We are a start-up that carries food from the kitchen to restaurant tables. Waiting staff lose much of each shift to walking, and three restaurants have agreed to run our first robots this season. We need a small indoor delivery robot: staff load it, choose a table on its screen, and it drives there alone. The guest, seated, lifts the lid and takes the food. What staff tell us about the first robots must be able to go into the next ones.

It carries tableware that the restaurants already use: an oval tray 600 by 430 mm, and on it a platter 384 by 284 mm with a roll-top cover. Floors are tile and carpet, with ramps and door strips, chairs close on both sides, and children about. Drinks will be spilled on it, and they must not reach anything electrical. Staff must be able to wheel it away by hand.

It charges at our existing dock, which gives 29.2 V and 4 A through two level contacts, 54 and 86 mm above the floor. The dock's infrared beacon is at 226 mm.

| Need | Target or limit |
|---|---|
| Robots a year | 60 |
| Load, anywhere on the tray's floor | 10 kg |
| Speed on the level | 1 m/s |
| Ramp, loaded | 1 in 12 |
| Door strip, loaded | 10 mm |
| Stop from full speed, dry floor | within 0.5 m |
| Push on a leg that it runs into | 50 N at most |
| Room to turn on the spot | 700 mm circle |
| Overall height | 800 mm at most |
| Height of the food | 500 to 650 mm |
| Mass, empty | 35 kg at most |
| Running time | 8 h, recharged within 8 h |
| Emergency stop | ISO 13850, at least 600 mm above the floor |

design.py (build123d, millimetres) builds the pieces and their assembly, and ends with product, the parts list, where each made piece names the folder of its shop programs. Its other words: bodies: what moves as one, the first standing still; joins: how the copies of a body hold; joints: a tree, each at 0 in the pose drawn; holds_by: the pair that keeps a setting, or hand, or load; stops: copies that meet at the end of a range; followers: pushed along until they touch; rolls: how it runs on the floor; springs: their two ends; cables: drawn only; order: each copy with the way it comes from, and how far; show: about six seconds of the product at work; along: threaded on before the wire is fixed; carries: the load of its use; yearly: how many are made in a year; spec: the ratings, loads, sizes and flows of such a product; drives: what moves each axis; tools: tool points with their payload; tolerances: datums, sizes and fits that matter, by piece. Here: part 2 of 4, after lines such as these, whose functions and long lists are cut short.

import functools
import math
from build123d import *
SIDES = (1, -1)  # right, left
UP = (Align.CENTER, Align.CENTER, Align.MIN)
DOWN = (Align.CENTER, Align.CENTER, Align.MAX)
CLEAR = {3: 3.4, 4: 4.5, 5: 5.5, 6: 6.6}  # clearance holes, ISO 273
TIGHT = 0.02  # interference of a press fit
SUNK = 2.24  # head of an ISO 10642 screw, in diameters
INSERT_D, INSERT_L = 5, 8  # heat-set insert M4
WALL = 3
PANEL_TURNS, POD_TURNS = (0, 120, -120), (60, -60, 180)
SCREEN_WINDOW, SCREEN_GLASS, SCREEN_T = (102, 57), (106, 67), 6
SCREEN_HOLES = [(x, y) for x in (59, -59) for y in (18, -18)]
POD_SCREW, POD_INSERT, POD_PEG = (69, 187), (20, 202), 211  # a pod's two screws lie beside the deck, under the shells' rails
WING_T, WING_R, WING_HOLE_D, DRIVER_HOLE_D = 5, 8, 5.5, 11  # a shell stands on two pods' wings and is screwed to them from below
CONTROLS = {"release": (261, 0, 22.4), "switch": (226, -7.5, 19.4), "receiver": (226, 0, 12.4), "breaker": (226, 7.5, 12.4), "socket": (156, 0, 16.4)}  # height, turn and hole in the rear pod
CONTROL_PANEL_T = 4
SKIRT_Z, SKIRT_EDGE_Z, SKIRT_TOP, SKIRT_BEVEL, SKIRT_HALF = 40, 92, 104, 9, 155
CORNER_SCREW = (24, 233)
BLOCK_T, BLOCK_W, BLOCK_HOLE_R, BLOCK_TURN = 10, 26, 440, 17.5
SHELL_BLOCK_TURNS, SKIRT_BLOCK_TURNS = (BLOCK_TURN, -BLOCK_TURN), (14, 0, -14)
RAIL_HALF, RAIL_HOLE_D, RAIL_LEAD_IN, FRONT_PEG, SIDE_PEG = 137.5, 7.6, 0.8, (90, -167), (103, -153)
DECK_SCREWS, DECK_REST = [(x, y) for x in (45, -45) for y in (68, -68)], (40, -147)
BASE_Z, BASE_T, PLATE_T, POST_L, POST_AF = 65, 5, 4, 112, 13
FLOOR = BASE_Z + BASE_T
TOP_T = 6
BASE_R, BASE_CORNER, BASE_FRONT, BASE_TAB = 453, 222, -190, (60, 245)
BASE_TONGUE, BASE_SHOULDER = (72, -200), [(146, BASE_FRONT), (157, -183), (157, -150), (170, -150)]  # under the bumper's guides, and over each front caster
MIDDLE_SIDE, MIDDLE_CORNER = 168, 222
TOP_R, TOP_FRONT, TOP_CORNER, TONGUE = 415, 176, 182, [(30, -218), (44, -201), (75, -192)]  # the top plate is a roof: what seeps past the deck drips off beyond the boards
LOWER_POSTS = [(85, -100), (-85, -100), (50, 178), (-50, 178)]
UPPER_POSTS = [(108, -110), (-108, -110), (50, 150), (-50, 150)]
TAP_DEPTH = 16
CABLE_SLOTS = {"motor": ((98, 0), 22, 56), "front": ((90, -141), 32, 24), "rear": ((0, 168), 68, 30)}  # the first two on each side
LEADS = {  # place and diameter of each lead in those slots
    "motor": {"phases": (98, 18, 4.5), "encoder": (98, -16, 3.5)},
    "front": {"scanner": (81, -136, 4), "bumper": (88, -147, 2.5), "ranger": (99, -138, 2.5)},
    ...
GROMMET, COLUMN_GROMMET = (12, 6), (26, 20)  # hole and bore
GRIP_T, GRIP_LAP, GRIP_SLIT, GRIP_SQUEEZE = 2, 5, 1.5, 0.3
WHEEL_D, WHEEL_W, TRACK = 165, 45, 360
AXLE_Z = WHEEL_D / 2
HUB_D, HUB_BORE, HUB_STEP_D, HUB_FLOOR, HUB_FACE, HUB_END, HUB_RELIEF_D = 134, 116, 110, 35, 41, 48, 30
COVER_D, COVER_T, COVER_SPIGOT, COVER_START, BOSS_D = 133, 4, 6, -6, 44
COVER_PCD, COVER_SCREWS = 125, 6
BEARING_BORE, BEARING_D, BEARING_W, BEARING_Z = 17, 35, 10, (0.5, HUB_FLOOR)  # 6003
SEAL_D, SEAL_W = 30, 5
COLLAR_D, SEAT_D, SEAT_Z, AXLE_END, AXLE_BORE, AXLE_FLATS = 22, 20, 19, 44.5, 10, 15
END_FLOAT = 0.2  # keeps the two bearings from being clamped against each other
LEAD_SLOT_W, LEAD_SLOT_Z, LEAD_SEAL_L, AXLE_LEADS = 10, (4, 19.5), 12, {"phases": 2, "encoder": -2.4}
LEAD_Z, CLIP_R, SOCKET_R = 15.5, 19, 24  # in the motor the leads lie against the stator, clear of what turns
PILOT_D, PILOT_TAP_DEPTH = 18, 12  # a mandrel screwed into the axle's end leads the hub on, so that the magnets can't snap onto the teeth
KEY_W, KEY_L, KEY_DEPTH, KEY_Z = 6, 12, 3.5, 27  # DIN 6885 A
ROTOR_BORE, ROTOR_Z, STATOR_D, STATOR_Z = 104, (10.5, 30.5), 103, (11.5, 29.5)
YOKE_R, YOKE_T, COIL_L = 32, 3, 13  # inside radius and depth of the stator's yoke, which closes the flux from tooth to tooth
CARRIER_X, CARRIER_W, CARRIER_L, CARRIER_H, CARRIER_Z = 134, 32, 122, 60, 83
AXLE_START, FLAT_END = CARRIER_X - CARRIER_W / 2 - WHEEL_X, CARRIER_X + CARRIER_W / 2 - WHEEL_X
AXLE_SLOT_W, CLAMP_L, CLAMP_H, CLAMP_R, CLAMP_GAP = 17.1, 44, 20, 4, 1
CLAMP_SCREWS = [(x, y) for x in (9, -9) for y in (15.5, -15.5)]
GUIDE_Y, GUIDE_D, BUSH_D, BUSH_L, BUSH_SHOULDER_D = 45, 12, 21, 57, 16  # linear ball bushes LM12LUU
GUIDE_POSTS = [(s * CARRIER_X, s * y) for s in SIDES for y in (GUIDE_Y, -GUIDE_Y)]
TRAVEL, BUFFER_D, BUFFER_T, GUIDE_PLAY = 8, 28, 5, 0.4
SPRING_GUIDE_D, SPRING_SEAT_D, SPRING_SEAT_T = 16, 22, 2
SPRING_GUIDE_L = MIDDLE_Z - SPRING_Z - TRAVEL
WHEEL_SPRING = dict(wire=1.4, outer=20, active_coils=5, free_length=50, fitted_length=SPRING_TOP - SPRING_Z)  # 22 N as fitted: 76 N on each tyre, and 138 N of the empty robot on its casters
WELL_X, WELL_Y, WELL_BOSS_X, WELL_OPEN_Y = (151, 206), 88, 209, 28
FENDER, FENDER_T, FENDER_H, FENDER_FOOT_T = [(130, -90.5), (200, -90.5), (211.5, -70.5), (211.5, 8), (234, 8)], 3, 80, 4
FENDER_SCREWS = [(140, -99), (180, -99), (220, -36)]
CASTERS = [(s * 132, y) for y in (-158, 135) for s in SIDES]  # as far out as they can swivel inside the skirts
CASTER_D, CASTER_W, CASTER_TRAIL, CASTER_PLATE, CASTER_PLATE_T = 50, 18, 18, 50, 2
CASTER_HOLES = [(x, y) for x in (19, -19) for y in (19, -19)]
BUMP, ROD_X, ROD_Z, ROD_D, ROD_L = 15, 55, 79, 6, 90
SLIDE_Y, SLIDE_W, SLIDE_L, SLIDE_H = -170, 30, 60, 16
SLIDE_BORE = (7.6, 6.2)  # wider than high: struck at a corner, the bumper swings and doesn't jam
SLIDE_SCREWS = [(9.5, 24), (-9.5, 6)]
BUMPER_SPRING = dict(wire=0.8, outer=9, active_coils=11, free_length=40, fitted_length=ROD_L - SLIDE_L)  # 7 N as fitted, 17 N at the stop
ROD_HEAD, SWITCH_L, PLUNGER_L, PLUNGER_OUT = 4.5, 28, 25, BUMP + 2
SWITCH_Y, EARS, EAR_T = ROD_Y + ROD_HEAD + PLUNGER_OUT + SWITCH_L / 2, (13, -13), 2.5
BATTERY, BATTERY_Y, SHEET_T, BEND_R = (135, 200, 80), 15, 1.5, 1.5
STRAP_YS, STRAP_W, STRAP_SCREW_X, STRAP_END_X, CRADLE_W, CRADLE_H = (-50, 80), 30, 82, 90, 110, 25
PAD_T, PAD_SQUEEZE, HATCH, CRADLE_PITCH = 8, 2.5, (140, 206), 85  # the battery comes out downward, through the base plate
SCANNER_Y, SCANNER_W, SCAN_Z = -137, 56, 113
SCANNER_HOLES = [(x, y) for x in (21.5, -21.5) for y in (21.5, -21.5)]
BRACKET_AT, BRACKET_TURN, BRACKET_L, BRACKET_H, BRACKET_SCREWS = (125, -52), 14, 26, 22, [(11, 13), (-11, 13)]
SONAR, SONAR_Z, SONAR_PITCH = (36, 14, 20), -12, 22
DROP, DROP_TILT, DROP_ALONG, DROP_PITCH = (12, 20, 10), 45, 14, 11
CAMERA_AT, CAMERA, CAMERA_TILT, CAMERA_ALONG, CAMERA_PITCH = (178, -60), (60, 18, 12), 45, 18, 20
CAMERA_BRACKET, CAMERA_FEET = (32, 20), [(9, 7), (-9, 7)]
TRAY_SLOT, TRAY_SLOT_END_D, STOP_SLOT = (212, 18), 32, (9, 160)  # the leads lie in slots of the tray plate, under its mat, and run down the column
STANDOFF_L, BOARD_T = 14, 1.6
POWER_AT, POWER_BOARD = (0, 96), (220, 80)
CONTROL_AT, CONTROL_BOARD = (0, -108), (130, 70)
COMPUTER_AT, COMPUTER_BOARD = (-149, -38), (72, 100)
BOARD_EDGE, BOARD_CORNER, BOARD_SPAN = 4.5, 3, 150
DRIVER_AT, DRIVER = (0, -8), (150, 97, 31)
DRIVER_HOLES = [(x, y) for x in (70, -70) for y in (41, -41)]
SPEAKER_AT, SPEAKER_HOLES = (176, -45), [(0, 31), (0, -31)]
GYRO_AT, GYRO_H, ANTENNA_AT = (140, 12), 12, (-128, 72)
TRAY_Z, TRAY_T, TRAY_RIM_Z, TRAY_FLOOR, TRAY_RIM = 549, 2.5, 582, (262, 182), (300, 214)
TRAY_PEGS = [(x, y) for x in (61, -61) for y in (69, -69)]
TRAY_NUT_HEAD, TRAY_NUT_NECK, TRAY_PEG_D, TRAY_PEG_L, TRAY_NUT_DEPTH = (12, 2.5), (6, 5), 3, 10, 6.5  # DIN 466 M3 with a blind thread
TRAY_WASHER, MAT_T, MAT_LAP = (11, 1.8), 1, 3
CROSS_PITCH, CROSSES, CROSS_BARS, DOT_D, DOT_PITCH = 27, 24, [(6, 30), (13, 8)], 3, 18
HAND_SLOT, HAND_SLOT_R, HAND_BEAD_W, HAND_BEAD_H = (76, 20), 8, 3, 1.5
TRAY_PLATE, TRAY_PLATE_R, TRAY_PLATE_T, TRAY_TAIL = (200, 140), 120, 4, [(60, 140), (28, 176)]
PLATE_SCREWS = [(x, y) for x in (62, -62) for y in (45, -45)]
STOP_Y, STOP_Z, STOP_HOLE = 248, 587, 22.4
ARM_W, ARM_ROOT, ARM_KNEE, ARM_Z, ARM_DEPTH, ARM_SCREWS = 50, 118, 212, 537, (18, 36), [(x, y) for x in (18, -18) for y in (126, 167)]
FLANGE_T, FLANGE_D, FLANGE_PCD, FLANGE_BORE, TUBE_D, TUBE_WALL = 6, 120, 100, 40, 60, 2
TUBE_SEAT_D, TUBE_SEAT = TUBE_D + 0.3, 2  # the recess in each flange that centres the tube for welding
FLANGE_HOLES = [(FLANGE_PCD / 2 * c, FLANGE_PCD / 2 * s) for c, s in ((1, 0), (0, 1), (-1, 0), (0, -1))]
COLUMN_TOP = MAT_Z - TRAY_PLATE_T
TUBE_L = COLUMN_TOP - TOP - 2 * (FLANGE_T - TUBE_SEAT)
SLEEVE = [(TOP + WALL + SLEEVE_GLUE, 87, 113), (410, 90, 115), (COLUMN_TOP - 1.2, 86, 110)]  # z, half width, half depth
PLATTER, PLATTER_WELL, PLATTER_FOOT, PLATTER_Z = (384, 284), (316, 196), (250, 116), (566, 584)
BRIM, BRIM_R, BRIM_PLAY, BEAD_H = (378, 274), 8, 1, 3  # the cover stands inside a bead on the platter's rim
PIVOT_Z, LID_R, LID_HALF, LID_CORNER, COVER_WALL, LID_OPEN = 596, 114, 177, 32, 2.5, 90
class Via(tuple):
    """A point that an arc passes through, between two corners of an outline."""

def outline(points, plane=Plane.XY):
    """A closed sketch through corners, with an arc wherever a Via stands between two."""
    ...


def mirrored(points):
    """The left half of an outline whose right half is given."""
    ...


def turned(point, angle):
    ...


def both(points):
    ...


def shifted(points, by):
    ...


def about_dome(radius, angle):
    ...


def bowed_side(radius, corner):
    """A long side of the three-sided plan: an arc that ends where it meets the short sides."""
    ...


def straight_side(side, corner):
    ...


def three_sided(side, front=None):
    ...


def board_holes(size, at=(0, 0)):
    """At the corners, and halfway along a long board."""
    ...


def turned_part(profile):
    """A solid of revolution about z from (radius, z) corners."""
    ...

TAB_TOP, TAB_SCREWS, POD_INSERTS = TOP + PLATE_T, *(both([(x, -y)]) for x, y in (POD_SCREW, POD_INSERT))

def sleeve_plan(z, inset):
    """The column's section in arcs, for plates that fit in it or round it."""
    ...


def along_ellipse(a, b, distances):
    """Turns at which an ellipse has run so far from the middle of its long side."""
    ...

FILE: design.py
def tray_wall_plane(turn):
    low, high = (Vector(a * math.cos(turn), b * math.sin(turn), z) for (a, b), z in ((TRAY_FLOOR, TRAY_Z), (TRAY_RIM, TRAY_RIM_Z)))
    along = Vector(-(TRAY_FLOOR[0] + TRAY_RIM[0]) * math.sin(turn), (TRAY_FLOOR[1] + TRAY_RIM[1]) * math.cos(turn))
    return Plane(low + (high - low) * 0.52, x_dir=along, z_dir=along.cross(high - low))


def make_tray():
    """Its four holes are drilled when it is fitted."""
    middle = [(p + q) / 2 for p, q in zip(TRAY_FLOOR, TRAY_RIM)]
    crosses = along_ellipse(*middle, [(k - (CROSSES - 1) / 2) * CROSS_PITCH for k in range(CROSSES)])
    dots = along_ellipse(*middle, [(k - (CROSSES - 2) / 2) * CROSS_PITCH for k in range(CROSSES - 1)])
    ends = tray_wall_plane(0), tray_wall_plane(math.pi)
    with BuildPart() as hollow:
        for z, (a, b), grow in ((TRAY_Z + TRAY_T, TRAY_FLOOR, -1), (TRAY_RIM_Z + 1, TRAY_RIM, -2.5)):
            with BuildSketch(Plane.XY.offset(z)):
                Ellipse(a + grow, b + grow)
        loft(ruled=True)
    with BuildPart() as beads:  # one round each hand slot
        with BuildSketch(*ends):
            RectangleRounded(*HAND_SLOT, HAND_SLOT_R)
            offset(amount=HAND_BEAD_W)
        extrude(amount=9, both=True)
        with Locations((0, 0, HAND_BEAD_H)):
            add(hollow.part, mode=Mode.SUBTRACT)
    with BuildPart() as part:
        for z, (a, b), grow in ((TRAY_Z, TRAY_FLOOR, 0), (TRAY_RIM_Z - 3, TRAY_RIM, -3), (TRAY_RIM_Z - 2.5, TRAY_RIM, 2), (TRAY_RIM_Z, TRAY_RIM, 2)):
            with BuildSketch(Plane.XY.offset(z)):
                Ellipse(a + grow, b + grow)
        loft(ruled=True)
        add(hollow.part - beads.part, mode=Mode.SUBTRACT)
        with BuildSketch(*[tray_wall_plane(s * turn) for s in SIDES for turn in crosses]):
            for bar in CROSS_BARS:
                Rectangle(*bar)
        with BuildSketch(*[tray_wall_plane(s * turn) for s in SIDES for turn in dots]):
            with GridLocations(0, DOT_PITCH, 1, 2):
                Circle(DOT_D / 2)
        with BuildSketch(*ends):
            RectangleRounded(*HAND_SLOT, HAND_SLOT_R)
        extrude(amount=9, both=True, mode=Mode.SUBTRACT)
        with Locations(*[(x, y, TRAY_Z) for x, y in TRAY_PEGS]):
            Cylinder(CLEAR[TRAY_NUT_NECK[0]] / 2, 10, mode=Mode.SUBTRACT)
    return part.part


def make_tray_peg():
    """Self-clinching stud, which shuts its own hole."""
    r = TRAY_PEG_D / 2
    return turned_part([(0, 0), (r, 0), (r, TRAY_PEG_L - 0.35), (r - 0.35, TRAY_PEG_L), (0, TRAY_PEG_L)])


def make_tray_nut():
    """Undone by hand to lift the tray off. Its neck seats on the tray plate, so the tray bears only the squeeze of washer and mat."""
    (head, rim), (neck, under), r = TRAY_NUT_HEAD, TRAY_NUT_NECK, TRAY_PEG_D / 2
    return turned_part(chamfered([(0, TRAY_NUT_DEPTH), (r, TRAY_NUT_DEPTH), (r, 0), (neck / 2, 0), (neck / 2, under), (head / 2, under), (head / 2, under + rim, LEAD_IN), (0, under + rim)]))


def make_tray_washer():
    """Captive on the nut's neck. Drawn as cut; the nut squeezes it by a sixth."""
    return ring(TRAY_WASHER[0], TRAY_NUT_NECK[0], 0, TRAY_WASHER[1])


def make_platter():
    well, rim = PLATTER_Z
    brim = (PLATTER[0] - 34, PLATTER[1] - 34)
    with BuildPart() as part:
        with BuildSketch(Plane.XY.offset(well)):
            RectangleRounded(*PLATTER_WELL, 14)
        with BuildSketch(Plane.XY.offset(rim - 4)):
            RectangleRounded(brim[0] + 12, brim[1] + 12, 14)
        loft()
        with BuildSketch(Plane.XY.offset(rim)):
            RectangleRounded(*PLATTER, 10)
        extrude(amount=-4)
        with BuildSketch(Plane.XY.offset(well + WALL)):
            RectangleRounded(PLATTER_WELL[0] - 4, PLATTER_WELL[1] - 4, 14)
        with BuildSketch(Plane.XY.offset(rim)):
            RectangleRounded(brim[0] - 12, brim[1] - 26, 14)
        loft(mode=Mode.SUBTRACT)
        with BuildSketch(Plane.XY.offset(well)):
            RectangleRounded(*PLATTER_FOOT, 20)
            RectangleRounded(PLATTER_FOOT[0] - 8, PLATTER_FOOT[1] - 8, 16, mode=Mode.SUBTRACT)
        extrude(amount=TRAY_Z + TRAY_T - well)
        with BuildSketch(Plane.XY.offset(rim)):
            RectangleRounded(*PLATTER, 10)
            RectangleRounded(BRIM[0] + 2 * BRIM_PLAY, BRIM[1] + 2 * BRIM_PLAY, BRIM_R + BRIM_PLAY, mode=Mode.SUBTRACT)
        extrude(amount=BEAD_H)
    return part.part


def cover_half(inset, way):
    """A quarter drum about the pivot, which is its origin, with a straight skirt and a brim; way is its side in y."""
    drop = PIVOT_Z - PLATTER_Z[1]
    with BuildPart() as part:
        for d, mode in ((inset, Mode.ADD), (inset + COVER_WALL, Mode.SUBTRACT)):
            with BuildSketch(mode=Mode.PRIVATE) as section:
                Rectangle(2 * (LID_HALF - d), LID_R - d, align=(Align.CENTER, Align.MIN if way > 0 else Align.MAX))
                fillet(section.vertices().group_by(Axis.Y)[-1 if way > 0 else 0], LID_CORNER - d)
            extrude(section.sketch, amount=drop, dir=(0, 0, -1), mode=mode)
            revolve(section.sketch, Axis((0, 0, 0), (way, 0, 0)), 90, mode=mode)
        with BuildSketch(Plane.XY.offset(-drop)) as brim:
            Rectangle(BRIM[0], BRIM[1] / 2, align=(Align.CENTER, Align.MIN if way > 0 else Align.MAX))
            fillet(brim.vertices().group_by(Axis.Y)[-1 if way > 0 else 0], BRIM_R)
            add(section.sketch, mode=Mode.SUBTRACT)
        extrude(amount=COVER_WALL)
    return part.part


def make_cover():
    inset, drop = COVER_WALL + 1, PIVOT_Z - PLATTER_Z[1]
    with BuildPart() as part:
        add(cover_half(inset, 1))
        for s in SIDES:
            with Locations(Plane.YZ.offset(s * (LID_HALF - inset - COVER_WALL / 2))):
                Cylinder(9, COVER_WALL)
            with Locations(Plane.YZ.offset(s * (LID_HALF - 1))):
                Cylinder(3, 8)
            with Locations((s * 100, LID_R, -drop)):  # the open lid lies on these
                Box(12, 8, drop, align=UP)
    return part.part


def make_lid():
    with BuildPart() as part:
        add(cover_half(0, -1))
        with BuildSketch(Plane.XZ) as bead:
            RectangleRounded(2 * LID_HALF + 4, 2 * LID_R + 4, LID_CORNER + 2)
            RectangleRounded(2 * LID_HALF - 2, 2 * LID_R - 2, LID_CORNER - 1, mode=Mode.SUBTRACT)
            Rectangle(400, 200, align=(Align.CENTER, Align.MAX), mode=Mode.SUBTRACT)
        extrude(amount=3)
        for s in SIDES:
            with Locations(Plane.YZ.offset(s * (LID_HALF - COVER_WALL / 2))):
                Cylinder(9, COVER_WALL)
                Cylinder(3.2, 10, mode=Mode.SUBTRACT)
        with Locations((0, -LID_R + 1, 4)):  # grip
            Box(110, 17, 3, align=(Align.CENTER, Align.MAX, Align.MIN))
    return part.part


# Frame


def plate(plan, thickness, holes, cuts=()):
    """A flat plate; holes are (diameter, places)."""
    with BuildPart() as part:
        with BuildSketch():
            add(plan)
            for cut in cuts:
                add(cut, mode=Mode.SUBTRACT)
            for d, places in holes:
                with Locations(*places):
                    Circle(d / 2, mode=Mode.SUBTRACT)
        extrude(amount=thickness, dir=(0, 0, 1))
    return part.part


def rounded(plan, radius):
    with BuildSketch() as sketch:
        add(plan)
        fillet(sketch.vertices(), radius)
    return sketch.sketch


def slot(at, width, length, radius=8):
    with BuildSketch() as sketch:
        with Locations(at):
            RectangleRounded(width, length, radius)
    return sketch.sketch


def on_each(points, turns):
    return [turned(p, a) for a in turns for p in points]


def down_at(points, z):
    return [Pos(x, y, z) for x, y in points]


def up_at(points, z):
    return [Pos(x, y, z) * Rot(X=180) for x, y in points]


CASTER_SCREWS = [p for at in CASTERS for p in shifted(CASTER_HOLES, at)]
SHELL_SCREWS = on_each([about_dome(BLOCK_HOLE_R, turn) for turn in SHELL_BLOCK_TURNS], PANEL_TURNS)
SKIRT_SCREWS = on_each([about_dome(BLOCK_HOLE_R, turn) for turn in SKIRT_BLOCK_TURNS], PANEL_TURNS[1:])
CORNER_SCREWS = on_each(both([(CORNER_SCREW[0], -CORNER_SCREW[1])]), POD_TURNS)
GUIDE_SCREWS = [p for s in SIDES for p in shifted(SLIDE_SCREWS, (s * ROD_X, SLIDE_Y))]
STRAP_SCREWS = both([(STRAP_SCREW_X, y) for y in STRAP_YS])
CRADLE_HOLES = both([(STRAP_SCREW_X, k * CRADLE_PITCH) for k in (-1, 0, 1)])
CRADLE_SCREWS = shifted(CRADLE_HOLES, (0, BATTERY_Y))
SENSOR_SCREWS = both([(ROD_X + ear, SWITCH_Y) for ear in EARS])
BRACKETS = [Rot(Z=end) * Pos(s * BRACKET_AT[0], BRACKET_AT[1], COLUMN_TOP) * Rot(Z=s * BRACKET_TURN) for end in (0, 180) for s in SIDES]
BRACKET_FEET = [tuple((at * hole).position)[:2] for at in BRACKETS for hole in down_at(BRACKET_SCREWS, 0)] + shifted(CAMERA_FEET, CAMERA_AT)
SCANNER_SCREWS = shifted(SCANNER_HOLES, (0, SCANNER_Y))
DOCK_WIRE_AT = LEADS["rear"]["dock minus"][:2]
BASE_TAPS = [(5, CASTER_SCREWS), (4, GUIDE_SCREWS + STRAP_SCREWS + CRADLE_SCREWS + both(FENDER_SCREWS)), (3, SENSOR_SCREWS)]
STANDOFFS = board_holes(POWER_BOARD, POWER_AT) + board_holes(CONTROL_BOARD, CONTROL_AT) + board_holes(COMPUTER_BOARD, COMPUTER_AT)
DRIVER_SCREWS = shifted(DRIVER_HOLES, DRIVER_AT)
MODULE_SCREWS = shifted(SPEAKER_HOLES, SPEAKER_AT) + [(x + ear, y) for x, y in (GYRO_AT, ANTENNA_AT) for ear in EARS]
CLINCH = {3: (4.2, 6.3, 1.5), 4: (5.4, 7.9, 2), 6: (8.7, 11, 4)}  # self-clinching nuts: hole, body, height
MIDDLE_CLINCHES = [(CLINCH[3][0], STANDOFFS + MODULE_SCREWS), (CLINCH[4][0], DRIVER_SCREWS)]
SHELL_PEGS = both([FRONT_PEG]) + on_each(both([SIDE_PEG]), PANEL_TURNS[1:])
POD_SCREWS = on_each(TAB_SCREWS, POD_TURNS)
TOP_TAPS = [(4, SHELL_PEGS + POD_SCREWS + DECK_SCREWS)]


def make_base_plate():
    tab = [(BASE_TAB[0], 15 - BASE_CORNER), (BASE_TAB[0], 5 - BASE_TAB[1]), (BASE_TAB[0] - 15, -BASE_TAB[1])]
    notch = (CARRIER_X - CARRIER_W / 2 - 3, CLAMP_L / 2 + 3)
    outer_side = [(WELL_X[1], -WELL_Y), (WELL_X[1], -42), (WELL_BOSS_X, -WELL_OPEN_Y), (WELL_BOSS_X, WELL_OPEN_Y), (300, WELL_OPEN_Y), (300, WELL_Y)]
    well = [(WELL_X[0], -WELL_Y), *outer_side, (WELL_X[0], WELL_Y), (WELL_X[0], notch[1]), notch, (notch[0], -notch[1]), (WELL_X[0], -notch[1])]
    front = [BASE_TONGUE, (BASE_TONGUE[0] + 10, BASE_FRONT), *BASE_SHOULDER]
    with BuildSketch() as plan:
        add(outline(three_sided(bowed_side(BASE_R, BASE_CORNER), mirrored(front) + front)))
        add([outline(on_each(tab + mirrored(tab), [turn])) for turn in POD_TURNS])
        add([outline(well), outline(mirrored(well))], mode=Mode.SUBTRACT)
        with Locations(*[(x, BASE_FRONT) for x, _ in SHELL_SCREWS[:2]]):
            Rectangle(DRIVER_HOLE_D, 16, mode=Mode.SUBTRACT)
        with Locations((0, BATTERY_Y)):
            Rectangle(*HATCH, mode=Mode.SUBTRACT)
        with Locations((LEADS["rear"]["battery plus"][0], BATTERY_Y + HATCH[1] / 2)):  # for the battery's two plugs
            Rectangle(36, 28, mode=Mode.SUBTRACT)
        fillet(plan.vertices(), 3)
    screws = [(CLEAR[6], LOWER_POSTS + GUIDE_POSTS), (CLEAR[4], CORNER_SCREWS + SKIRT_SCREWS), (CLEAR[3], SCANNER_SCREWS)]
    return plate(plan.sketch, BASE_T, BASE_TAPS + screws + [(DRIVER_HOLE_D, SHELL_SCREWS[2:]), (GROMMET[0], [DOCK_WIRE_AT])])


def make_middle_plate():
    holes = [(CLEAR[6], LOWER_POSTS + UPPER_POSTS + GUIDE_POSTS), (8.6, on_each([(0, -POD_PEG)], POD_TURNS))]
    slots = [slot(place, *size) for at, *size in CABLE_SLOTS.values() for place in sorted(set(both([at])))]
    return plate(rounded(outline(three_sided(straight_side(MIDDLE_SIDE, MIDDLE_CORNER))), 10), PLATE_T, MIDDLE_CLINCHES + holes, slots)


def lead_grip(name):
    """A rubber lid on a cable slot: it grips each lead and keeps it off the plate's edge; the plugs are pushed through its slit."""
    (at, width, length), leads = CABLE_SLOTS[name], LEADS[name].values()
    with BuildSketch() as slit:
        with BuildLine():
            Polyline(*[(x, y) for x, y, _ in leads])
        trace(line_width=GRIP_SLIT)
    return plate(slot(at, width + 2 * GRIP_LAP, length + 2 * GRIP_LAP), GRIP_T, [(d - GRIP_SQUEEZE, [(x, y)]) for x, y, d in leads], [slit.sketch])


def make_motor_lead_grip():
    return lead_grip("motor")


def make_front_lead_grip():
    return lead_grip("front")


def make_rear_lead_grip():
    return lead_grip("rear")


def make_top_plate():
    front, side = straight_side(TOP_FRONT, TOP_CORNER), bowed_side(TOP_R, TOP_CORNER)
    corners = [p for turn, edge in ((0, front), (120, side), (240, side)) for p in on_each(edge, [turn]) + on_each(mirrored(TONGUE) + TONGUE, [turn + 60])]
    with BuildPart() as part:
        add(plate(rounded(outline(corners), 10), TOP_T, [*TOP_TAPS, (CLINCH[6][0], FLANGE_HOLES), (COLUMN_GROMMET[0], [(0, 0)])]))
        with Locations(Plane.XY.offset(TOP_T)), Locations(*UPPER_POSTS):
            CounterSinkHole(CLEAR[6] / 2, SUNK * 3, TOP_T, 90)
    return part.part


def tapped_end(r, z, way, depth=TAP_DEPTH):
    """The profile of a tapped hole in an end face at z, from the axis outward."""
    return [(0, z + way * (depth + 1.5)), (r - 0.5, z + way * depth), (r - 0.5, z + way * (depth - 2)), (r, z + way * (depth - 2)), (r, z)]


def make_frame_post():
    with BuildPart() as part:
        with BuildSketch():
            RegularPolygon(POST_AF / 2, 6, major_radius=False)
        extrude(amount=POST_L)
        for z, way in ((0, 1), (POST_L, -1)):
            add(turned_part([*tapped_end(3, z, way), (0, z)]), mode=Mode.SUBTRACT)
    return part.part


GUIDE_PROFILE = [(GUIDE_D / 2 - 0.5, 0), (GUIDE_D / 2, 0.5), (GUIDE_D / 2, POST_L - 0.5), (GUIDE_D / 2 - 0.5, POST_L)]


def make_guide_post():
    """Of hardened and ground linear shaft. Its screws are tightened with the carrier on, which lines it up."""
    return turned_part([*tapped_end(3, 0, 1), *GUIDE_PROFILE, *tapped_end(3, POST_L, -1)[::-1]])


SPRING_GUIDE_PROFILE = [
    (SPRING_GUIDE_D / 2 - 0.5, -SPRING_GUIDE_L), (SPRING_GUIDE_D / 2, 0.5 - SPRING_GUIDE_L), (SPRING_GUIDE_D / 2, -SPRING_SEAT_T), (SPRING_SEAT_D / 2, -SPRING_SEAT_T), (SPRING_SEAT_D / 2, 0),
]


def make_spring_guide():
    """The spring holds it against the middle plate; its lower end is the carrier's upper stop."""
    r = (GUIDE_D + GUIDE_PLAY) / 2
    return turned_part([(r, -SPRING_GUIDE_L), *SPRING_GUIDE_PROFILE, (r, 0)])


def ring(outer, inner, z0, z1):
    return turned_part([(inner / 2, z0), (outer / 2, z0), (outer / 2, z1), (inner / 2, z1)])


def make_buffer():
    return ring(BUFFER_D, GUIDE_D + GUIDE_PLAY, 0, BUFFER_T)


def coil(spring):
    return ring(spring["outer"], spring["outer"] - 2 * spring["wire"], 0, spring["fitted_length"])


def make_wheel_spring():
    return coil(WHEEL_SPRING)


def make_bush():
    return ring(BUSH_D - 0.03, GUIDE_D + 0.04, 0, BUSH_L)


CARRIER_SLOT, CLAMP_TOP = AXLE_Z + AXLE_FLATS / 2 - CARRIER_Z, CARRIER_Z - CLAMP_GAP
CLAMP_SLOT = CLAMP_TOP - AXLE_Z + AXLE_FLATS / 2


def make_carrier():
    with BuildPart() as part:
        Box(CARRIER_W, CARRIER_L, CARRIER_H, align=UP)
        Box(CARRIER_W + 2, AXLE_SLOT_W, CARRIER_SLOT, align=UP, mode=Mode.SUBTRACT)
        with GridLocations(0, 2 * GUIDE_Y, 1, 2):
            add(turned_part([(0, 0), (BUSH_D / 2 + 0.5, 0), (BUSH_D / 2, 0.5), (BUSH_D / 2, BUSH_L), (BUSH_SHOULDER_D / 2, BUSH_L), (BUSH_SHOULDER_D / 2, CARRIER_H), (0, CARRIER_H)]), mode=Mode.SUBTRACT)
        with Locations(*CLAMP_SCREWS):
            add(turned_part([*tapped_end(2.5, 0, 1), (0, 0)]), mode=Mode.SUBTRACT)
    return part.part


def make_axle_clamp():
    with BuildPart() as part:
        with BuildSketch():
            RectangleRounded(CARRIER_W, CLAMP_L, CLAMP_R)
            with Locations(*CLAMP_SCREWS):
                Circle(CLEAR[5] / 2, mode=Mode.SUBTRACT)
        extrude(amount=-CLAMP_H)
        Box(CARRIER_W + 2, AXLE_SLOT_W, CLAMP_SLOT, align=DOWN, mode=Mode.SUBTRACT)
    return part.part


def make_right_fender():
    """Keeps fingers that come through the scanner's gap off the tyre's front half; its end meets the wheel guard."""
    (x, y), tip = FENDER[-2], FENDER[-1][0]
    with BuildPart() as part:
        with BuildSketch():
            with BuildLine():
                FilletPolyline(*FENDER, radius=5)
            trace(line_width=FENDER_T)
        extrude(amount=FENDER_H)
        with BuildSketch(), Locations(*FENDER_SCREWS):
            RectangleRounded(18, 18, 1.5)
            Circle(CLEAR[4] / 2, mode=Mode.SUBTRACT)
        extrude(amount=FENDER_FOOT_T)
        with Locations((x, y)):  # room for the skirt's block
            Box(60, 20, BLOCK_T + 2, align=UP, mode=Mode.SUBTRACT)
        with Locations((tip, y)):  # and for its bevel
            Box(14, 20, SKIRT_TOP - FLOOR + 2, align=UP, mode=Mode.SUBTRACT)
    return part.part


def make_left_fender():
    with BuildPart() as part:
        add(mirror(make_right_fender(), Plane.YZ, mode=Mode.PRIVATE))
    return part.part


def make_foot_flange():
    plan = Circle(FLANGE_D / 2)
    with BuildPart() as part:
        add(plate(plan, FLANGE_T, [(CLEAR[6], FLANGE_HOLES), (FLANGE_BORE, [(0, 0)])]))
        with Locations((0, 0, FLANGE_T)):
            Cylinder(TUBE_SEAT_D / 2, TUBE_SEAT, align=DOWN, mode=Mode.SUBTRACT)
    return part.part


def make_head_flange():
    """Centres the sleeve. Its four large holes let a driver through to the foot, and stepped rods through them clock the two flanges for welding."""
    with BuildPart() as part:
        add(plate(sleeve_plan(SLEEVE[-1][0], WALL + 0.6), FLANGE_T, [(4, PLATE_SCREWS), (16, FLANGE_HOLES), (FLANGE_BORE, [(0, 0)])]))
        Cylinder(TUBE_SEAT_D / 2, TUBE_SEAT, align=UP, mode=Mode.SUBTRACT)
    return part.part


def make_column_tube():
    return ring(TUBE_D, TUBE_D - 2 * TUBE_WALL, 0, TUBE_L)


def tray_plate_plan(grow=0):
    with BuildSketch() as plan:
        RectangleRounded(2 * TRAY_PLATE[0], 2 * TRAY_PLATE[1], TRAY_PLATE_R)
        add(outline(TRAY_TAIL + mirrored(TRAY_TAIL)))
        fillet(plan.vertices().filter_by(lambda v: v.Y > 0 and abs(v.X) <= TRAY_TAIL[0][0] + 1), 10)
        if grow:
            offset(amount=grow)
    return plan.sketch


def make_tray_plate():
    """It has its own screws, so the sensors stay put when the tray is off."""
    with BuildSketch() as lead_slot:
        Rectangle(*TRAY_SLOT)
        with GridLocations(TRAY_SLOT[0], 0, 2, 1):
            Circle(TRAY_SLOT_END_D / 2)
        fillet(lead_slot.vertices().filter_by_position(Axis.X, -TRAY_SLOT[0] / 2, TRAY_SLOT[0] / 2).filter_by(lambda v: abs(v.Y) > 1), 8)
        RectangleRounded(*STOP_SLOT, 4, align=(Align.CENTER, Align.MIN))
    with BuildPart() as part:
        add(plate(tray_plate_plan(), TRAY_PLATE_T, [(TRAY_PEG_D, TRAY_PEGS), (3, BRACKET_FEET)], [lead_slot.sketch]))
        with Locations(*down_at(PLATE_SCREWS + ARM_SCREWS, TRAY_PLATE_T)):
            CounterSinkHole(CLEAR[4] / 2, SUNK * 2, TRAY_PLATE_T, 90)
    return part.part


def make_tray_mat():
    """Roofs the tray plate's slots and screws, and laps its edge so that spills drip off. Its only holes are pressed shut round the tray's nuts."""
    return plate(tray_plate_plan(MAT_LAP), MAT_T, [(TRAY_NUT_NECK[0], TRAY_PEGS)])


def make_stop_arm():
    """A channel, open below, that roofs the stop button's leads; behind the tray's rim it rises to carry the button."""
    end, foot = STOP_Y + ARM_W / 2, ARM_Z - ARM_DEPTH[1]

    def body(wall, roof):
        front = STOP_Y - ARM_W / 2 + wall
        side = [(ARM_ROOT, COLUMN_TOP - roof), (TRAY_FLOOR[1], COLUMN_TOP - roof), (ARM_KNEE, ARM_Z - roof), (front, ARM_Z - roof), (front, STOP_Z - roof), (end, STOP_Z - roof), (end, foot - roof), (ARM_KNEE, foot - roof), (ARM_ROOT, COLUMN_TOP - ARM_DEPTH[0] - roof)]
        right = [(ARM_W / 2 - wall, ARM_ROOT + wall), (ARM_W / 2 - wall, STOP_Y)]
        with BuildPart() as solid:
            extrude(outline([*right, Via((0, end - wall)), *mirrored(right)]), amount=STOP_Z + 1, dir=(0, 0, 1))
            extrude(outline(side, Plane.YZ), amount=ARM_W, both=True, mode=Mode.INTERSECT)
        return solid.part

    with BuildPart() as part:
        add(body(0, 0))
        add(body(WALL, CONTROL_PANEL_T), mode=Mode.SUBTRACT)
        with Locations(*down_at(ARM_SCREWS, COLUMN_TOP)):
            Cylinder(5.5, INSERT_L + 4, align=DOWN)
            Cylinder(INSERT_D / 2, INSERT_L + 1, align=DOWN, mode=Mode.SUBTRACT)
        with BuildSketch(Plane.XY.offset(COLUMN_TOP)), Locations((0, STOP_SLOT[1])):  # the plugs pass here
            RectangleRounded(STOP_SLOT[0] + 4, 34, 4, align=(Align.CENTER, Align.MAX))
        extrude(amount=-CONTROL_PANEL_T, mode=Mode.SUBTRACT)
        with Locations((0, STOP_Y, STOP_Z)):
            Cylinder(STOP_HOLE / 2, CONTROL_PANEL_T, align=DOWN, mode=Mode.SUBTRACT)
    return part.part


# Hub motor: z runs outward along the axle, -x points up


def chamfered(corners, size=0.5):
    """A profile with each corner that is marked by a third number broken."""
    points = []
    for k, corner in enumerate(corners):
        here = Vector(corner[:2])
        ways = [(Vector(corners[k + step][:2]) - here).normalized() * size for step in (-1, 1)] if len(corner) > 2 else [Vector()]
        points += [((here + way).X, (here + way).Y) for way in ways]
    return points


LEAD_IN = 1
JOURNAL_R, HOUSING_R, COLLAR_Z = (BEARING_BORE - TIGHT) / 2, (BEARING_D - TIGHT) / 2, BEARING_Z[0] + BEARING_W  # f7 and N7: the standing inner rings slide on, the turning outer rings are tight
HOUSING_FIT = (-0.033, -0.008)  # N7 on the bearing's diameter, ISO 286
AXLE_BORE_END, SEAT_R, SEAT_END = SEAT_Z - 2, SEAT_D / 2 + TIGHT, HUB_FLOOR - END_FLOAT

AXLE_PROFILE = chamfered([(AXLE_BORE / 2, AXLE_START), (JOURNAL_R, AXLE_START, LEAD_IN), (JOURNAL_R, COLLAR_Z), (COLLAR_D / 2, COLLAR_Z), (COLLAR_D / 2, SEAT_Z), (SEAT_R, SEAT_Z), (SEAT_R, SEAT_END, LEAD_IN), (JOURNAL_R, SEAT_END), (JOURNAL_R, AXLE_END, LEAD_IN), (0, AXLE_END)])
HUB_OUTSIDE = chamfered([(HUB_BORE / 2, COVER_T), (HUB_D / 2, COVER_T, LEAD_IN), (HUB_D / 2, HUB_FACE, LEAD_IN), (BOSS_D / 2 + 7, HUB_FACE), (BOSS_D / 2, HUB_END), (PILOT_D / 2, HUB_END)])[1:]
HUB_INSIDE = chamfered([(HUB_D / 2, COVER_T), (HUB_BORE / 2, COVER_T, LEAD_IN), (HUB_BORE / 2, ROTOR_Z[1]), (HUB_STEP_D / 2, ROTOR_Z[1]), (HUB_STEP_D / 2, HUB_FLOOR), (HOUSING_R, HUB_FLOOR, LEAD_IN), (HOUSING_R, HUB_FLOOR + BEARING_W), (HUB_RELIEF_D / 2, HUB_FLOOR + BEARING_W), (HUB_RELIEF_D / 2, HUB_FLOOR + BEARING_W + 1), (PILOT_D / 2, HUB_FLOOR + BEARING_W + 1)])[1:]
SPIGOT_R = HUB_BORE / 2 - 0.03
COVER_OUTSIDE = chamfered([(SEAL_D / 2, COVER_START), (BOSS_D / 2, COVER_START, LEAD_IN), (BOSS_D / 2, 0), (COVER_D / 2, 0, LEAD_IN), (COVER_D / 2, COVER_T), (SPIGOT_R, COVER_T), (SPIGOT_R, COVER_SPIGOT, LEAD_IN), (BOSS_D / 2, COVER_SPIGOT), (BOSS_D / 2, COLLAR_Z, LEAD_IN), (HOUSING_R, COLLAR_Z)])[1:-1]
COVER_INSIDE = chamfered([(BOSS_D / 2, COLLAR_Z), (HOUSING_R, COLLAR_Z, LEAD_IN), (HOUSING_R, BEARING_Z[0]), (SEAL_D / 2, BEARING_Z[0]), (SEAL_D / 2, COVER_START, LEAD_IN), (BOSS_D / 2, COVER_START)])[1:-1]
COVER_HOLES = on_each([(COVER_PCD / 2, 0)], range(30, 360, 360 // COVER_SCREWS))
HUB_TAP_DEPTH = 12
AXLE_TOP = Plane(origin=(0, 0, 0), x_dir=(0, 0, 1), z_dir=(-1, 0, 0))


def make_axle():
    with BuildPart() as part:
        add(turned_part([*AXLE_PROFILE, (0, AXLE_BORE_END + 3), (AXLE_BORE / 2, AXLE_BORE_END)]))
        add(turned_part([*tapped_end(3, AXLE_END, -1, PILOT_TAP_DEPTH), (0, AXLE_END)]), mode=Mode.SUBTRACT)
        with Locations(*[(s * (AXLE_FLATS / 2 + 2), 0, FLAT_END) for s in SIDES]):
            Box(4, 20, 40, align=DOWN, mode=Mode.SUBTRACT)
        with BuildSketch(AXLE_TOP), Locations((sum(LEAD_SLOT_Z) / 2, 0)):  # the leads leave the bore here
            SlotOverall(LEAD_SLOT_Z[1] - LEAD_SLOT_Z[0], LEAD_SLOT_W)
        extrude(amount=15, mode=Mode.SUBTRACT)
        with BuildSketch(AXLE_TOP.offset(SEAT_D / 2 - KEY_DEPTH)), Locations((KEY_Z, 0)):
            SlotOverall(KEY_L, KEY_W)
        extrude(amount=10, mode=Mode.SUBTRACT)
    return part.part


def make_lead_seal():
    """Poured into the axle's bore round the two leads: it shuts the motor and takes their pull."""
    with BuildPart() as part:
        with BuildSketch(Plane.XY.offset(AXLE_START)):
            Circle(AXLE_BORE / 2 - 0.02)
            for name, y in AXLE_LEADS.items():
                with Locations((0, y)):
                    Circle(LEADS["motor"][name][2] / 2, mode=Mode.SUBTRACT)
        extrude(amount=LEAD_SEAL_L)
    return part.part


def make_lead_clip():
    """Holds both leads down on the stator's web."""
    height = SEAT_Z - LEAD_Z + LEADS["motor"]["phases"][2] / 2
    with BuildPart() as part:
        with Locations((-CLIP_R, 0, SEAT_Z)):
            Box(4, 2 * AXLE_BORE, 1, align=DOWN)
            Box(4, AXLE_BORE + 1, height + 1, align=DOWN)
            Box(4, AXLE_BORE - 1, height, align=DOWN, mode=Mode.SUBTRACT)
    return part.part


def make_hub_cap():
    return turned_part([(0, HUB_END + 1), (PILOT_D / 2 + 1, HUB_END + 1), (PILOT_D / 2 + 2, HUB_END), (PILOT_D / 2 + 0.05, HUB_END), (PILOT_D / 2 + 0.05, HUB_END - 2), (PILOT_D / 2 - 1, HUB_END - 2), (PILOT_D / 2 - 1, HUB_END), (0, HUB_END)])


def make_key():
    with BuildPart() as part:
        with BuildSketch(AXLE_TOP.offset(SEAT_D / 2 - KEY_DEPTH)), Locations((KEY_Z, 0)):
            SlotOverall(KEY_L - 0.1, KEY_W)
        extrude(amount=KEY_W)
    return part.part


def make_hub():
    with BuildPart() as part:
        add(turned_part(HUB_OUTSIDE + HUB_INSIDE[::-1]))
        with Locations(*COVER_HOLES):
            add(turned_part([*tapped_end(2, COVER_T, 1, HUB_TAP_DEPTH), (0, COVER_T)]), mode=Mode.SUBTRACT)
    return part.part


def make_hub_cover():
    with BuildPart() as part:
        add(turned_part(COVER_OUTSIDE + COVER_INSIDE))
        with Locations(*COVER_HOLES):
            Cylinder(CLEAR[4] / 2, 20, mode=Mode.SUBTRACT)
    return part.part


def make_stator():
    """27 wound teeth round a laminated yoke, on a keyed spider. Its Hall sensors sit in the slots and read the rotor's own magnets, so nothing needs clocking."""
    (z0, z1), root = STATOR_Z, YOKE_R + YOKE_T
    with BuildPart() as part:
        add(turned_part([(SEAT_D / 2, SEAT_Z), (YOKE_R, SEAT_Z), (YOKE_R, z0), (root, z0), (root, z1), (YOKE_R, z1), (YOKE_R, SEAT_Z + 5), (16, SEAT_Z + 5), (16, HUB_FLOOR - 1), (SEAT_D / 2, HUB_FLOOR - 1)]))
        with Locations((0, 0, (z0 + z1) / 2)):
            with PolarLocations(root + COIL_L / 2 - 0.5, 27):
                Box(COIL_L, 7, z1 - z0 + 6)
            with PolarLocations(STATOR_D / 2 - 2.3, 27):
                Box(4.2, 9.5, z1 - z0)
        with Locations((-SEAT_D / 2, 0, SEAT_Z)):
            Box(5.6, KEY_W + 0.02, 20, align=UP, mode=Mode.SUBTRACT)
    return part.part


def make_rotor():
    """Back iron with 30 magnets."""
    z0, z1 = ROTOR_Z
    with BuildPart() as part:
        add(ring(HUB_BORE - 0.04, ROTOR_BORE + 5, z0, z1))
        with Locations((0, 0, (z0 + z1) / 2)), PolarLocations(ROTOR_BORE / 2 + 1.5, 30):
            Box(3, 9.5, z1 - z0)
    return part.part


def make_encoder_ring():
    return ring(58, BOSS_D + 0.1, COVER_SPIGOT, COVER_SPIGOT + 2.5)


def make_encoder_board():
    with BuildPart() as part:
        add(ring(62, BOSS_D + 3, COVER_SPIGOT + 3.4, COVER_SPIGOT + 5))
        with Locations((0, 0, COVER_SPIGOT + 5)), PolarLocations(27.5, 3):
            Cylinder(2.5, SEAT_Z - COVER_SPIGOT - 5, align=UP)
        with Locations((-SOCKET_R, -0.5, COVER_SPIGOT + 5)):  # the signal lead's socket; the Hall sensors are wired to it too
            Box(6, 7, SEAT_Z - COVER_SPIGOT - 5.5, align=(Align.MAX, Align.MAX, Align.MIN))
    return part.part


def make_tyre():
    with BuildPart() as part:
        with BuildSketch(Plane.XZ) as section:
            with Locations((HUB_D / 2, 0)):
                Rectangle((WHEEL_D - HUB_D) / 2, WHEEL_W, align=(Align.MIN, Align.MIN))
            fillet(section.vertices().group_by(Axis.X)[-1], 9)
            with Locations(*[(WHEEL_D / 2, WHEEL_W / 2 + s * 7) for s in SIDES]):
                Rectangle(4, 2.5, mode=Mode.SUBTRACT)
        revolve(axis=Axis.Z)
    return part.part


def make_inner_ring():
    return ring(22.8, BEARING_BORE, 0, BEARING_W)


def make_outer_ring():
    """With the bearing's balls and seals"""
    return ring(BEARING_D, 23.3, 0, BEARING_W)


def make_seal():
    """Its lip is drawn as it lies on the axle, without the garter spring"""
    z0, z1 = COVER_START, COVER_START + SEAL_W
    return turned_part([(JOURNAL_R + 1, z0), (SEAL_D / 2 + 0.05, z0), (SEAL_D / 2 + 0.05, z1), (SEAL_D / 2 - 1.5, z1), (SEAL_D / 2 - 1.5, z0 + 1.5), (JOURNAL_R + 2, z0 + 1.5), (JOURNAL_R + 1, z1 - 1), (JOURNAL_R, z1 - 1.5)])


# Casters: the origin is on the floor under the swivel


CASTER_AXLE = Plane.YZ.shift_origin((0, CASTER_TRAIL, CASTER_D / 2))


def make_caster_plate():
    with BuildPart() as part:
        with BuildSketch(Plane.XY.offset(BASE_Z)):
            RectangleRounded(CASTER_PLATE, CASTER_PLATE, 5)
            with Locations(*CASTER_HOLES):
                Circle(CLEAR[5] / 2, mode=Mode.SUBTRACT)
        extrude(amount=-CASTER_PLATE_T)
        add(turned_part([(0, 53), (7, 53), (7, 55), (4, 55), (4, 58.2), (16, 58.2), (16, BASE_Z - CASTER_PLATE_T), (0, BASE_Z - CASTER_PLATE_T)]))
    return part.part


def make_caster_fork():
    with BuildPart() as part:
        add(ring(32, 8.1, 55.1, 58.2))
        for s in SIDES:
            cheek = [(-10, 56), (CASTER_TRAIL - 6, CASTER_D / 2 - 3), Via((CASTER_TRAIL, CASTER_D / 2 - 7)), (CASTER_TRAIL + 6.5, CASTER_D / 2), (10, 56)]
            extrude(outline(cheek, Plane.YZ.offset(s * (CASTER_W / 2 + 1.2))), amount=1, both=True)
        with Locations(CASTER_AXLE):
            Cylinder(3, CASTER_W + 8)
    return part.part


def make_caster_wheel():
    with BuildPart() as part:
        with Locations(CASTER_AXLE):
            Cylinder(CASTER_D / 2, CASTER_W)
        fillet(part.edges().filter_by(GeomType.CIRCLE), 4)
        with Locations(CASTER_AXLE):
            Cylinder(3.05, CASTER_W, mode=Mode.SUBTRACT)
    return part.part


# Bumper slide


def make_bumper_guide():
    with BuildPart() as part:
        Box(SLIDE_W, SLIDE_L, SLIDE_H, align=UP)
        with Locations(*SLIDE_SCREWS):
            Cylinder(CLEAR[4] / 2, SLIDE_H, align=UP, mode=Mode.SUBTRACT)
        with BuildSketch(Plane.XZ), Locations((0, ROD_Z - FLOOR)):
            SlotOverall(*SLIDE_BORE)
        extrude(amount=SLIDE_L, both=True, mode=Mode.SUBTRACT)
    return part.part


def make_bumper_rod():
    """Shoulder screw, ISO 7379."""
    r = ROD_D / 2 - 0.04
    with BuildPart() as part:
        add(turned_part([(0, -ROD_L - 9.5), (2.5, -ROD_L - 9.5), (2.5, -ROD_L), (r, -ROD_L), (r, 0), (5, 0), (5, ROD_HEAD), (0, ROD_HEAD)]))
        with BuildSketch(Plane.XY.offset(ROD_HEAD)):
            RegularPolygon(1.5, 6, major_radius=False)
        extrude(amount=-2.5, mode=Mode.SUBTRACT)
    return part.part


def make_bumper_spring():
    return coil(BUMPER_SPRING)


def eared_box(width, length, height):
    """A sensor's case with two screw ears."""
    with BuildPart() as part:
        Box(width, length, height, align=UP)
        with BuildSketch():
            SlotCenterToCenter(EARS[0] - EARS[1], 8)
            with Locations(*[(x, 0) for x in EARS]):
                Circle(CLEAR[3] / 2, mode=Mode.SUBTRACT)
        extrude(amount=EAR_T)
    return part.part


def make_bumper_switch():
    with BuildPart() as part:
        add(eared_box(16, SWITCH_L, 16))
        with Locations(Plane.XZ.offset(2)), Locations((0, ROD_Z - FLOOR)):
            Cylinder(3.05, SWITCH_L, mode=Mode.SUBTRACT)
    return part.part


def make_switch_plunger():
    with BuildPart() as part:
        Cylinder(3, PLUNGER_L, align=UP)
    return part.part


# Battery


def bent_strip(points, width, plane):
    """Sheet folded along a centre line."""
    with BuildPart() as part:
        with BuildSketch(plane):
            with BuildLine():
                FilletPolyline(*points, radius=BEND_R + SHEET_T / 2)
            trace(line_width=SHEET_T)
        extrude(amount=width / 2, both=True)
    return part.part


STRAP_HALF, STRAP_H = BATTERY[0] / 2 + 0.5 + SHEET_T / 2, BATTERY[2] - BASE_T + PAD_T - PAD_SQUEEZE
CRADLE_HALF, CRADLE_FLOOR = BATTERY[1] / 2 + 0.5 + SHEET_T / 2, 2 * CRADLE_PITCH + 16


def make_battery_strap():
    right = [(STRAP_END_X, SHEET_T / 2), (STRAP_HALF, SHEET_T / 2), (STRAP_HALF, STRAP_H + SHEET_T / 2)]
    with BuildPart() as part:
        add(bent_strip(right + mirrored(right), STRAP_W, Plane.XZ))
        with Locations(*both([(STRAP_SCREW_X, 0)])):
            Cylinder(CLEAR[4] / 2, 10, mode=Mode.SUBTRACT)
    return part.part


def make_battery_cradle():
    """Screwed under the base plate's hatch; it presses the battery up against the straps' pads."""
    rear = [(CRADLE_HALF, CRADLE_H), (CRADLE_HALF, SHEET_T / 2)]
    with BuildPart() as part:
        add(bent_strip(rear + mirrored(rear), CRADLE_W, Plane.YZ))
        Box(2 * STRAP_END_X, CRADLE_FLOOR, SHEET_T, align=UP)
        with Locations(*CRADLE_HOLES):
            Cylinder(CLEAR[4] / 2, 10, mode=Mode.SUBTRACT)
    return part.part


def make_battery_pad():
    """Drawn as cut; the battery squeezes it by a third."""
    return plate(Rectangle(BATTERY[0] - 15, STRAP_W - 4), PAD_T, [])


def make_battery():
    with BuildPart() as part:
        Box(*BATTERY, align=UP)
        fillet(part.edges(), 4)
    return part.part


# Sensors, controls and boards


SONAR_HOLES, DROP_HOLES = both([(SONAR_PITCH / 2, SONAR_Z)]), [(0, s * DROP_PITCH / 2) for s in SIDES]
BRACKET_KNEE, DROP_TAB_L = (BRACKET_L, -SHEET_T / 2), DROP_ALONG + DROP[1] / 2
DROP_SEAT = Pos(0, *BRACKET_KNEE) * Rot(X=180 - DROP_TILT) * Pos(0, -DROP_ALONG, SHEET_T / 2)  # z runs along the drop sensor's beam


def make_sonar_bracket():
    """Its top lies under the tray plate; the sonar's flange points down, the drop sensor's tab down and back."""
    tab_end = shifted([turned((DROP_TAB_L, 0), -DROP_TILT)], BRACKET_KNEE)[0]
    with BuildPart() as part:
        add(bent_strip([(SHEET_T / 2, -BRACKET_H), (SHEET_T / 2, -SHEET_T / 2), (BRACKET_L - 3, -SHEET_T / 2)], SONAR[0], Plane.YZ))
        add(bent_strip([(BRACKET_L - 5, -SHEET_T / 2), BRACKET_KNEE, tab_end], DROP[0], Plane.YZ))
        with Locations(*down_at(BRACKET_SCREWS, 0), *[Plane.XZ.location * Pos(*p) for p in SONAR_HOLES], *[DROP_SEAT * Pos(*p) for p in DROP_HOLES]):
            Cylinder(CLEAR[3] / 2, 4 * SHEET_T, mode=Mode.SUBTRACT)
    return part.part


def make_sonar():
    with BuildPart() as part:
        with Locations((0, 0, SONAR_Z)):
            Box(*SONAR, align=(Align.CENTER, Align.MAX, Align.CENTER))
        with Locations(Plane.XZ.offset(SONAR[1])), Locations(*both([(9, SONAR_Z)])):
            Cylinder(8, 6, align=UP)
        with Locations(Plane.XZ), Locations(*SONAR_HOLES):
            Cylinder(1.5, 7, align=UP, mode=Mode.SUBTRACT)
    return part.part


def make_drop_sensor():
    with BuildPart() as part:
        Box(*DROP, align=UP)
        Cylinder(4.5, DROP[2] + 2, align=UP)
        with Locations(*DROP_HOLES):
            Cylinder(1.5, 7, align=UP, mode=Mode.SUBTRACT)
    return part.part


CAMERA_KNEE, CAMERA_TAB_L, CAMERA_HOLES = (CAMERA_BRACKET[1], -SHEET_T / 2), CAMERA_ALONG + CAMERA[1] / 2, both([(CAMERA_PITCH / 2, 0)])
CAMERA_SEAT = Pos(0, *CAMERA_KNEE) * Rot(X=180 - CAMERA_TILT) * Pos(0, -CAMERA_ALONG, SHEET_T / 2)  # z runs along the camera's view


def make_camera_bracket():
    tab_end = shifted([turned((CAMERA_TAB_L, 0), -CAMERA_TILT)], CAMERA_KNEE)[0]
    with BuildPart() as part:
        add(bent_strip([(0, -SHEET_T / 2), CAMERA_KNEE, tab_end], CAMERA_BRACKET[0], Plane.YZ))
        with Locations(*down_at(CAMERA_FEET, 0), *[CAMERA_SEAT * Pos(*p) for p in CAMERA_HOLES]):
            Cylinder(CLEAR[3] / 2, 4 * SHEET_T, mode=Mode.SUBTRACT)
    return part.part


def make_depth_camera():
    with BuildPart() as part:
        with BuildSketch():
            RectangleRounded(*CAMERA[:2], 4)
        extrude(amount=CAMERA[2])
        with BuildSketch(Plane.XY.offset(CAMERA[2])):  # its window
            RectangleRounded(CAMERA[0] - 6, CAMERA[1] - 6, 3)
        extrude(amount=-0.5, mode=Mode.SUBTRACT)
        with Locations(*CAMERA_HOLES):
            Cylinder(1.5, 7, align=UP, mode=Mode.SUBTRACT)
    return part.part


def make_ranger():
    with BuildPart() as part:
        Box(8, 14, 5, align=DOWN)
    return part.part


def make_scanner():
    window = SCAN_Z - FLOOR
    with BuildPart() as part:
        with BuildSketch():
            RectangleRounded(SCANNER_W, SCANNER_W, 7)
        extrude(amount=window - 12)
        add(turned_part([(0, window - 12), (27, window - 12), (27, window - 6), (26, window - 6), (25, window + 6), (23, window + 8), (0, window + 8)]))
        with Locations(*SCANNER_HOLES):
            Cylinder(1.5, 7, align=UP, mode=Mode.SUBTRACT)
    return part.part


def make_screen():
    with BuildPart() as part:
        Box(*SCREEN_GLASS, SCREEN_T, align=DOWN)
        with BuildSketch(Plane.XY.offset(-SCREEN_T)):
            RectangleRounded(126, 46, 3)
            with Locations(*SCREEN_HOLES):
                Circle(CLEAR[3] / 2, mode=Mode.SUBTRACT)
        extrude(amount=-2)
        with Locations((0, -6, -SCREEN_T - 2)):
            Box(60, 26, 6, align=DOWN)
    return part.part


def make_motor_driver():
    length, width, height = DRIVER
    with BuildPart() as part:
        Box(length, width, 3, align=UP)
        Box(length - 22, width, height, align=UP)
        Box(length, 56, 19, align=UP)  # the two motors' sockets
        with Locations((0, 0, height)), GridLocations(0, 7, 1, 5):
            Box(length - 40, 3, 4, align=DOWN, mode=Mode.SUBTRACT)
        with Locations(*DRIVER_HOLES):
            Cylinder(CLEAR[4] / 2, 8, mode=Mode.SUBTRACT)
    return part.part


PORT_H, PORT_PITCH, PORTS = 14, 12, ("scanner", "screen", "speaker", "can", "gyro", "camera", "supply")


def make_computer():
    with BuildPart() as part:
        add(plate(slot((0, 0), *COMPUTER_BOARD, 3), BOARD_T, [(3.2, board_holes(COMPUTER_BOARD))]))
        with Locations((-10, 0, BOARD_T)):
            Box(44, 56, 24, align=UP)
        with Locations((-10, 0, BOARD_T + 24)), GridLocations(5.2, 0, 8, 1):  # the heat sink's fins
            Box(3.4, 56, 18, align=DOWN, mode=Mode.SUBTRACT)
        with Locations((25, 0, BOARD_T)), GridLocations(0, PORT_PITCH, 1, len(PORTS)):
            Box(16, PORT_PITCH - 2, PORT_H, align=UP)
    return part.part


def make_speaker():
    with BuildPart() as part:
        add(plate(slot((0, 0), 14, 72, 5), EAR_T, [(CLEAR[3], SPEAKER_HOLES)]))
        Box(46, 52, 22, align=UP)
        with Locations((0, 0, 22)):
            Cone(8, 18, 5, align=DOWN, mode=Mode.SUBTRACT)
    return part.part


def make_gyro():
    return eared_box(18, 24, GYRO_H)


def make_antenna():
    with BuildPart() as part:
        add(eared_box(16, 16, 8))
        add(turned_part([(0, 8), (4.5, 8), (3.5, 62), (2.5, 64), (0, 64)]))
    return part.part


def board(size):
    return plate(slot((0, 0), *size, BOARD_CORNER), BOARD_T, [(3.2, board_holes(size))])


def make_power_board():
    return board(POWER_BOARD)


def make_control_board():
    return board(CONTROL_BOARD)


CONTROL_DEPTH = {"stop": 34, "release": 38, "switch": 34, "receiver": 24, "breaker": 34, "socket": 18}
BREAKER, BREAKER_NECK, BREAKER_PITCH, PANEL_NUT_T = (20, 32), 6, 18, 3


def panel_thread(name):
    return round(STOP_HOLE if name == "stop" else CONTROLS[name][2])


def panel_control(name, head):
    """A control that goes through a panel; head is its profile in front of it."""
    r = panel_thread(name) / 2
    return turned_part([(0, -CONTROL_DEPTH[name]), (r - 1.5, -CONTROL_DEPTH[name]), (r - 1.5, -12), (r, -12), (r, 0), (r + 3, 0), *head])


def make_stop_button():
    return panel_control("stop", [(14, 8), (9, 8), (9, 14), (20, 14), (20, 20), Via((11, 24)), (0, 25)])


def make_brake_release():
    with BuildPart() as part:
        add(panel_control("release", [(14, 6), (11, 6), (11, 9), (0, 9)]))
        with BuildSketch(Plane.XY.offset(9)):  # its grip
            SlotOverall(21, 6, rotation=90)
        extrude(amount=9)
    return part.part


def make_main_switch():
    return panel_control("switch", [(12.5, 1), (11, 2), (8, 2), (8, 3), (0, 3)])


def make_charge_socket():
    return panel_control("socket", [(11, 2), (8, 2), (8, 7), (6, 7), (6, 1), (0, 1)])


def make_dock_receiver():
    return panel_control("receiver", [(9, 2), (6, 2), Via((4.2, 5)), (0, 6.5)])


def make_breaker():
    """Its neck comes through the rear pod from behind."""
    r = panel_thread("breaker") / 2
    with BuildPart() as part:
        with Locations((0, 0, -CONTROL_PANEL_T)):
            Box(*BREAKER, CONTROL_DEPTH["breaker"] - CONTROL_PANEL_T, align=DOWN)
        add(turned_part([(0, -CONTROL_PANEL_T), (r, -CONTROL_PANEL_T), (r, BREAKER_NECK), (3.5, BREAKER_NECK), (3.5, 11), (5, 12), (5, 15), (0, 15)]))
    return part.part


def panel_nut(name):
    with BuildPart() as part:
        with BuildSketch():
            RegularPolygon(panel_thread(name) / 2 + 2, 6, major_radius=False)
            Circle(panel_thread(name) / 2, mode=Mode.SUBTRACT)
        extrude(amount=-PANEL_NUT_T)
    return part.part


# Standard fasteners


def screw(head, d, length, key, top):
    with BuildPart() as part:
        add(turned_part([(0, -length), (d / 2 - 0.4, -length), (d / 2, 0.4 - length), *head, (0, top)]))
        with BuildSketch(Plane.XY.offset(top)):
            RegularPolygon(key / 2, 6, major_radius=False)
        extrude(amount=-0.35 * d, mode=Mode.SUBTRACT)
    return part.part


@functools.cache
def button_screw(d, length):
    """ISO 7380."""
    across, key, height = {3: (5.7, 2), 4: (7.6, 2.5), 5: (9.5, 3), 6: (10.5, 4)}[d] + (0.55 * d,)
    return screw([(d / 2, 0), (across / 2, 0), (across / 2, 0.15 * height), Via((0.38 * across, 0.65 * height)), (0.21 * across + 0.2, height)], d, length, key, height)


@functools.cache
def flanged_screw(d, length):
    """ISO 7380-2, wherever a head bears on plastic."""
    flange, across, key = {4: (9.4, 7, 2.5), 5: (11.8, 8.8, 3)}[d]
    return screw([(d / 2, 0), (flange / 2, 0), (flange / 2, 0.2 * d), (across / 2, 0.2 * d), Via((0.37 * across, 0.41 * d)), (0.21 * across + 0.3, 0.55 * d)], d, length, key, 0.55 * d)


def cap_screw(d, length):
    """ISO 4762."""
    across, key = {4: (7, 3), 5: (8.5, 4), 6: (10, 5)}[d]
    return screw([(d / 2, 0), (across / 2, 0), (across / 2, 0.9 * d), (across / 2 - 0.1 * d, d)], d, length, key, d)


def sunk_screw(d, length):
    """ISO 10642."""
    return screw([(d / 2, (1 - SUNK) * d / 2), (SUNK * d / 2, 0)], d, length, {4: 2.5, 6: 4}[d], 0)


def insert(d, length):
    return ring(d + 1, d, -length, 0)


def clinch_nut(d):
    hole, across, height = CLINCH[d]
    return turned_part([(d / 2, -0.9), (hole / 2, -0.9), (hole / 2, 0), (across / 2, 0), (across / 2, height), (d / 2, height)])


def grommet(hole, bore, thickness):
    r = hole / 2
    return turned_part([(bore / 2, -2), (r - 0.5, -2), (r + 0.7, 0), (r, 0), (r, thickness), (r + 2.5, thickness), (r + 2, thickness + 2), (bore / 2, thickness + 2)])


def make_grommet():
    return grommet(*GROMMET, BASE_T)


def make_column_grommet():
    return grommet(*COLUMN_GROMMET, TOP_T)
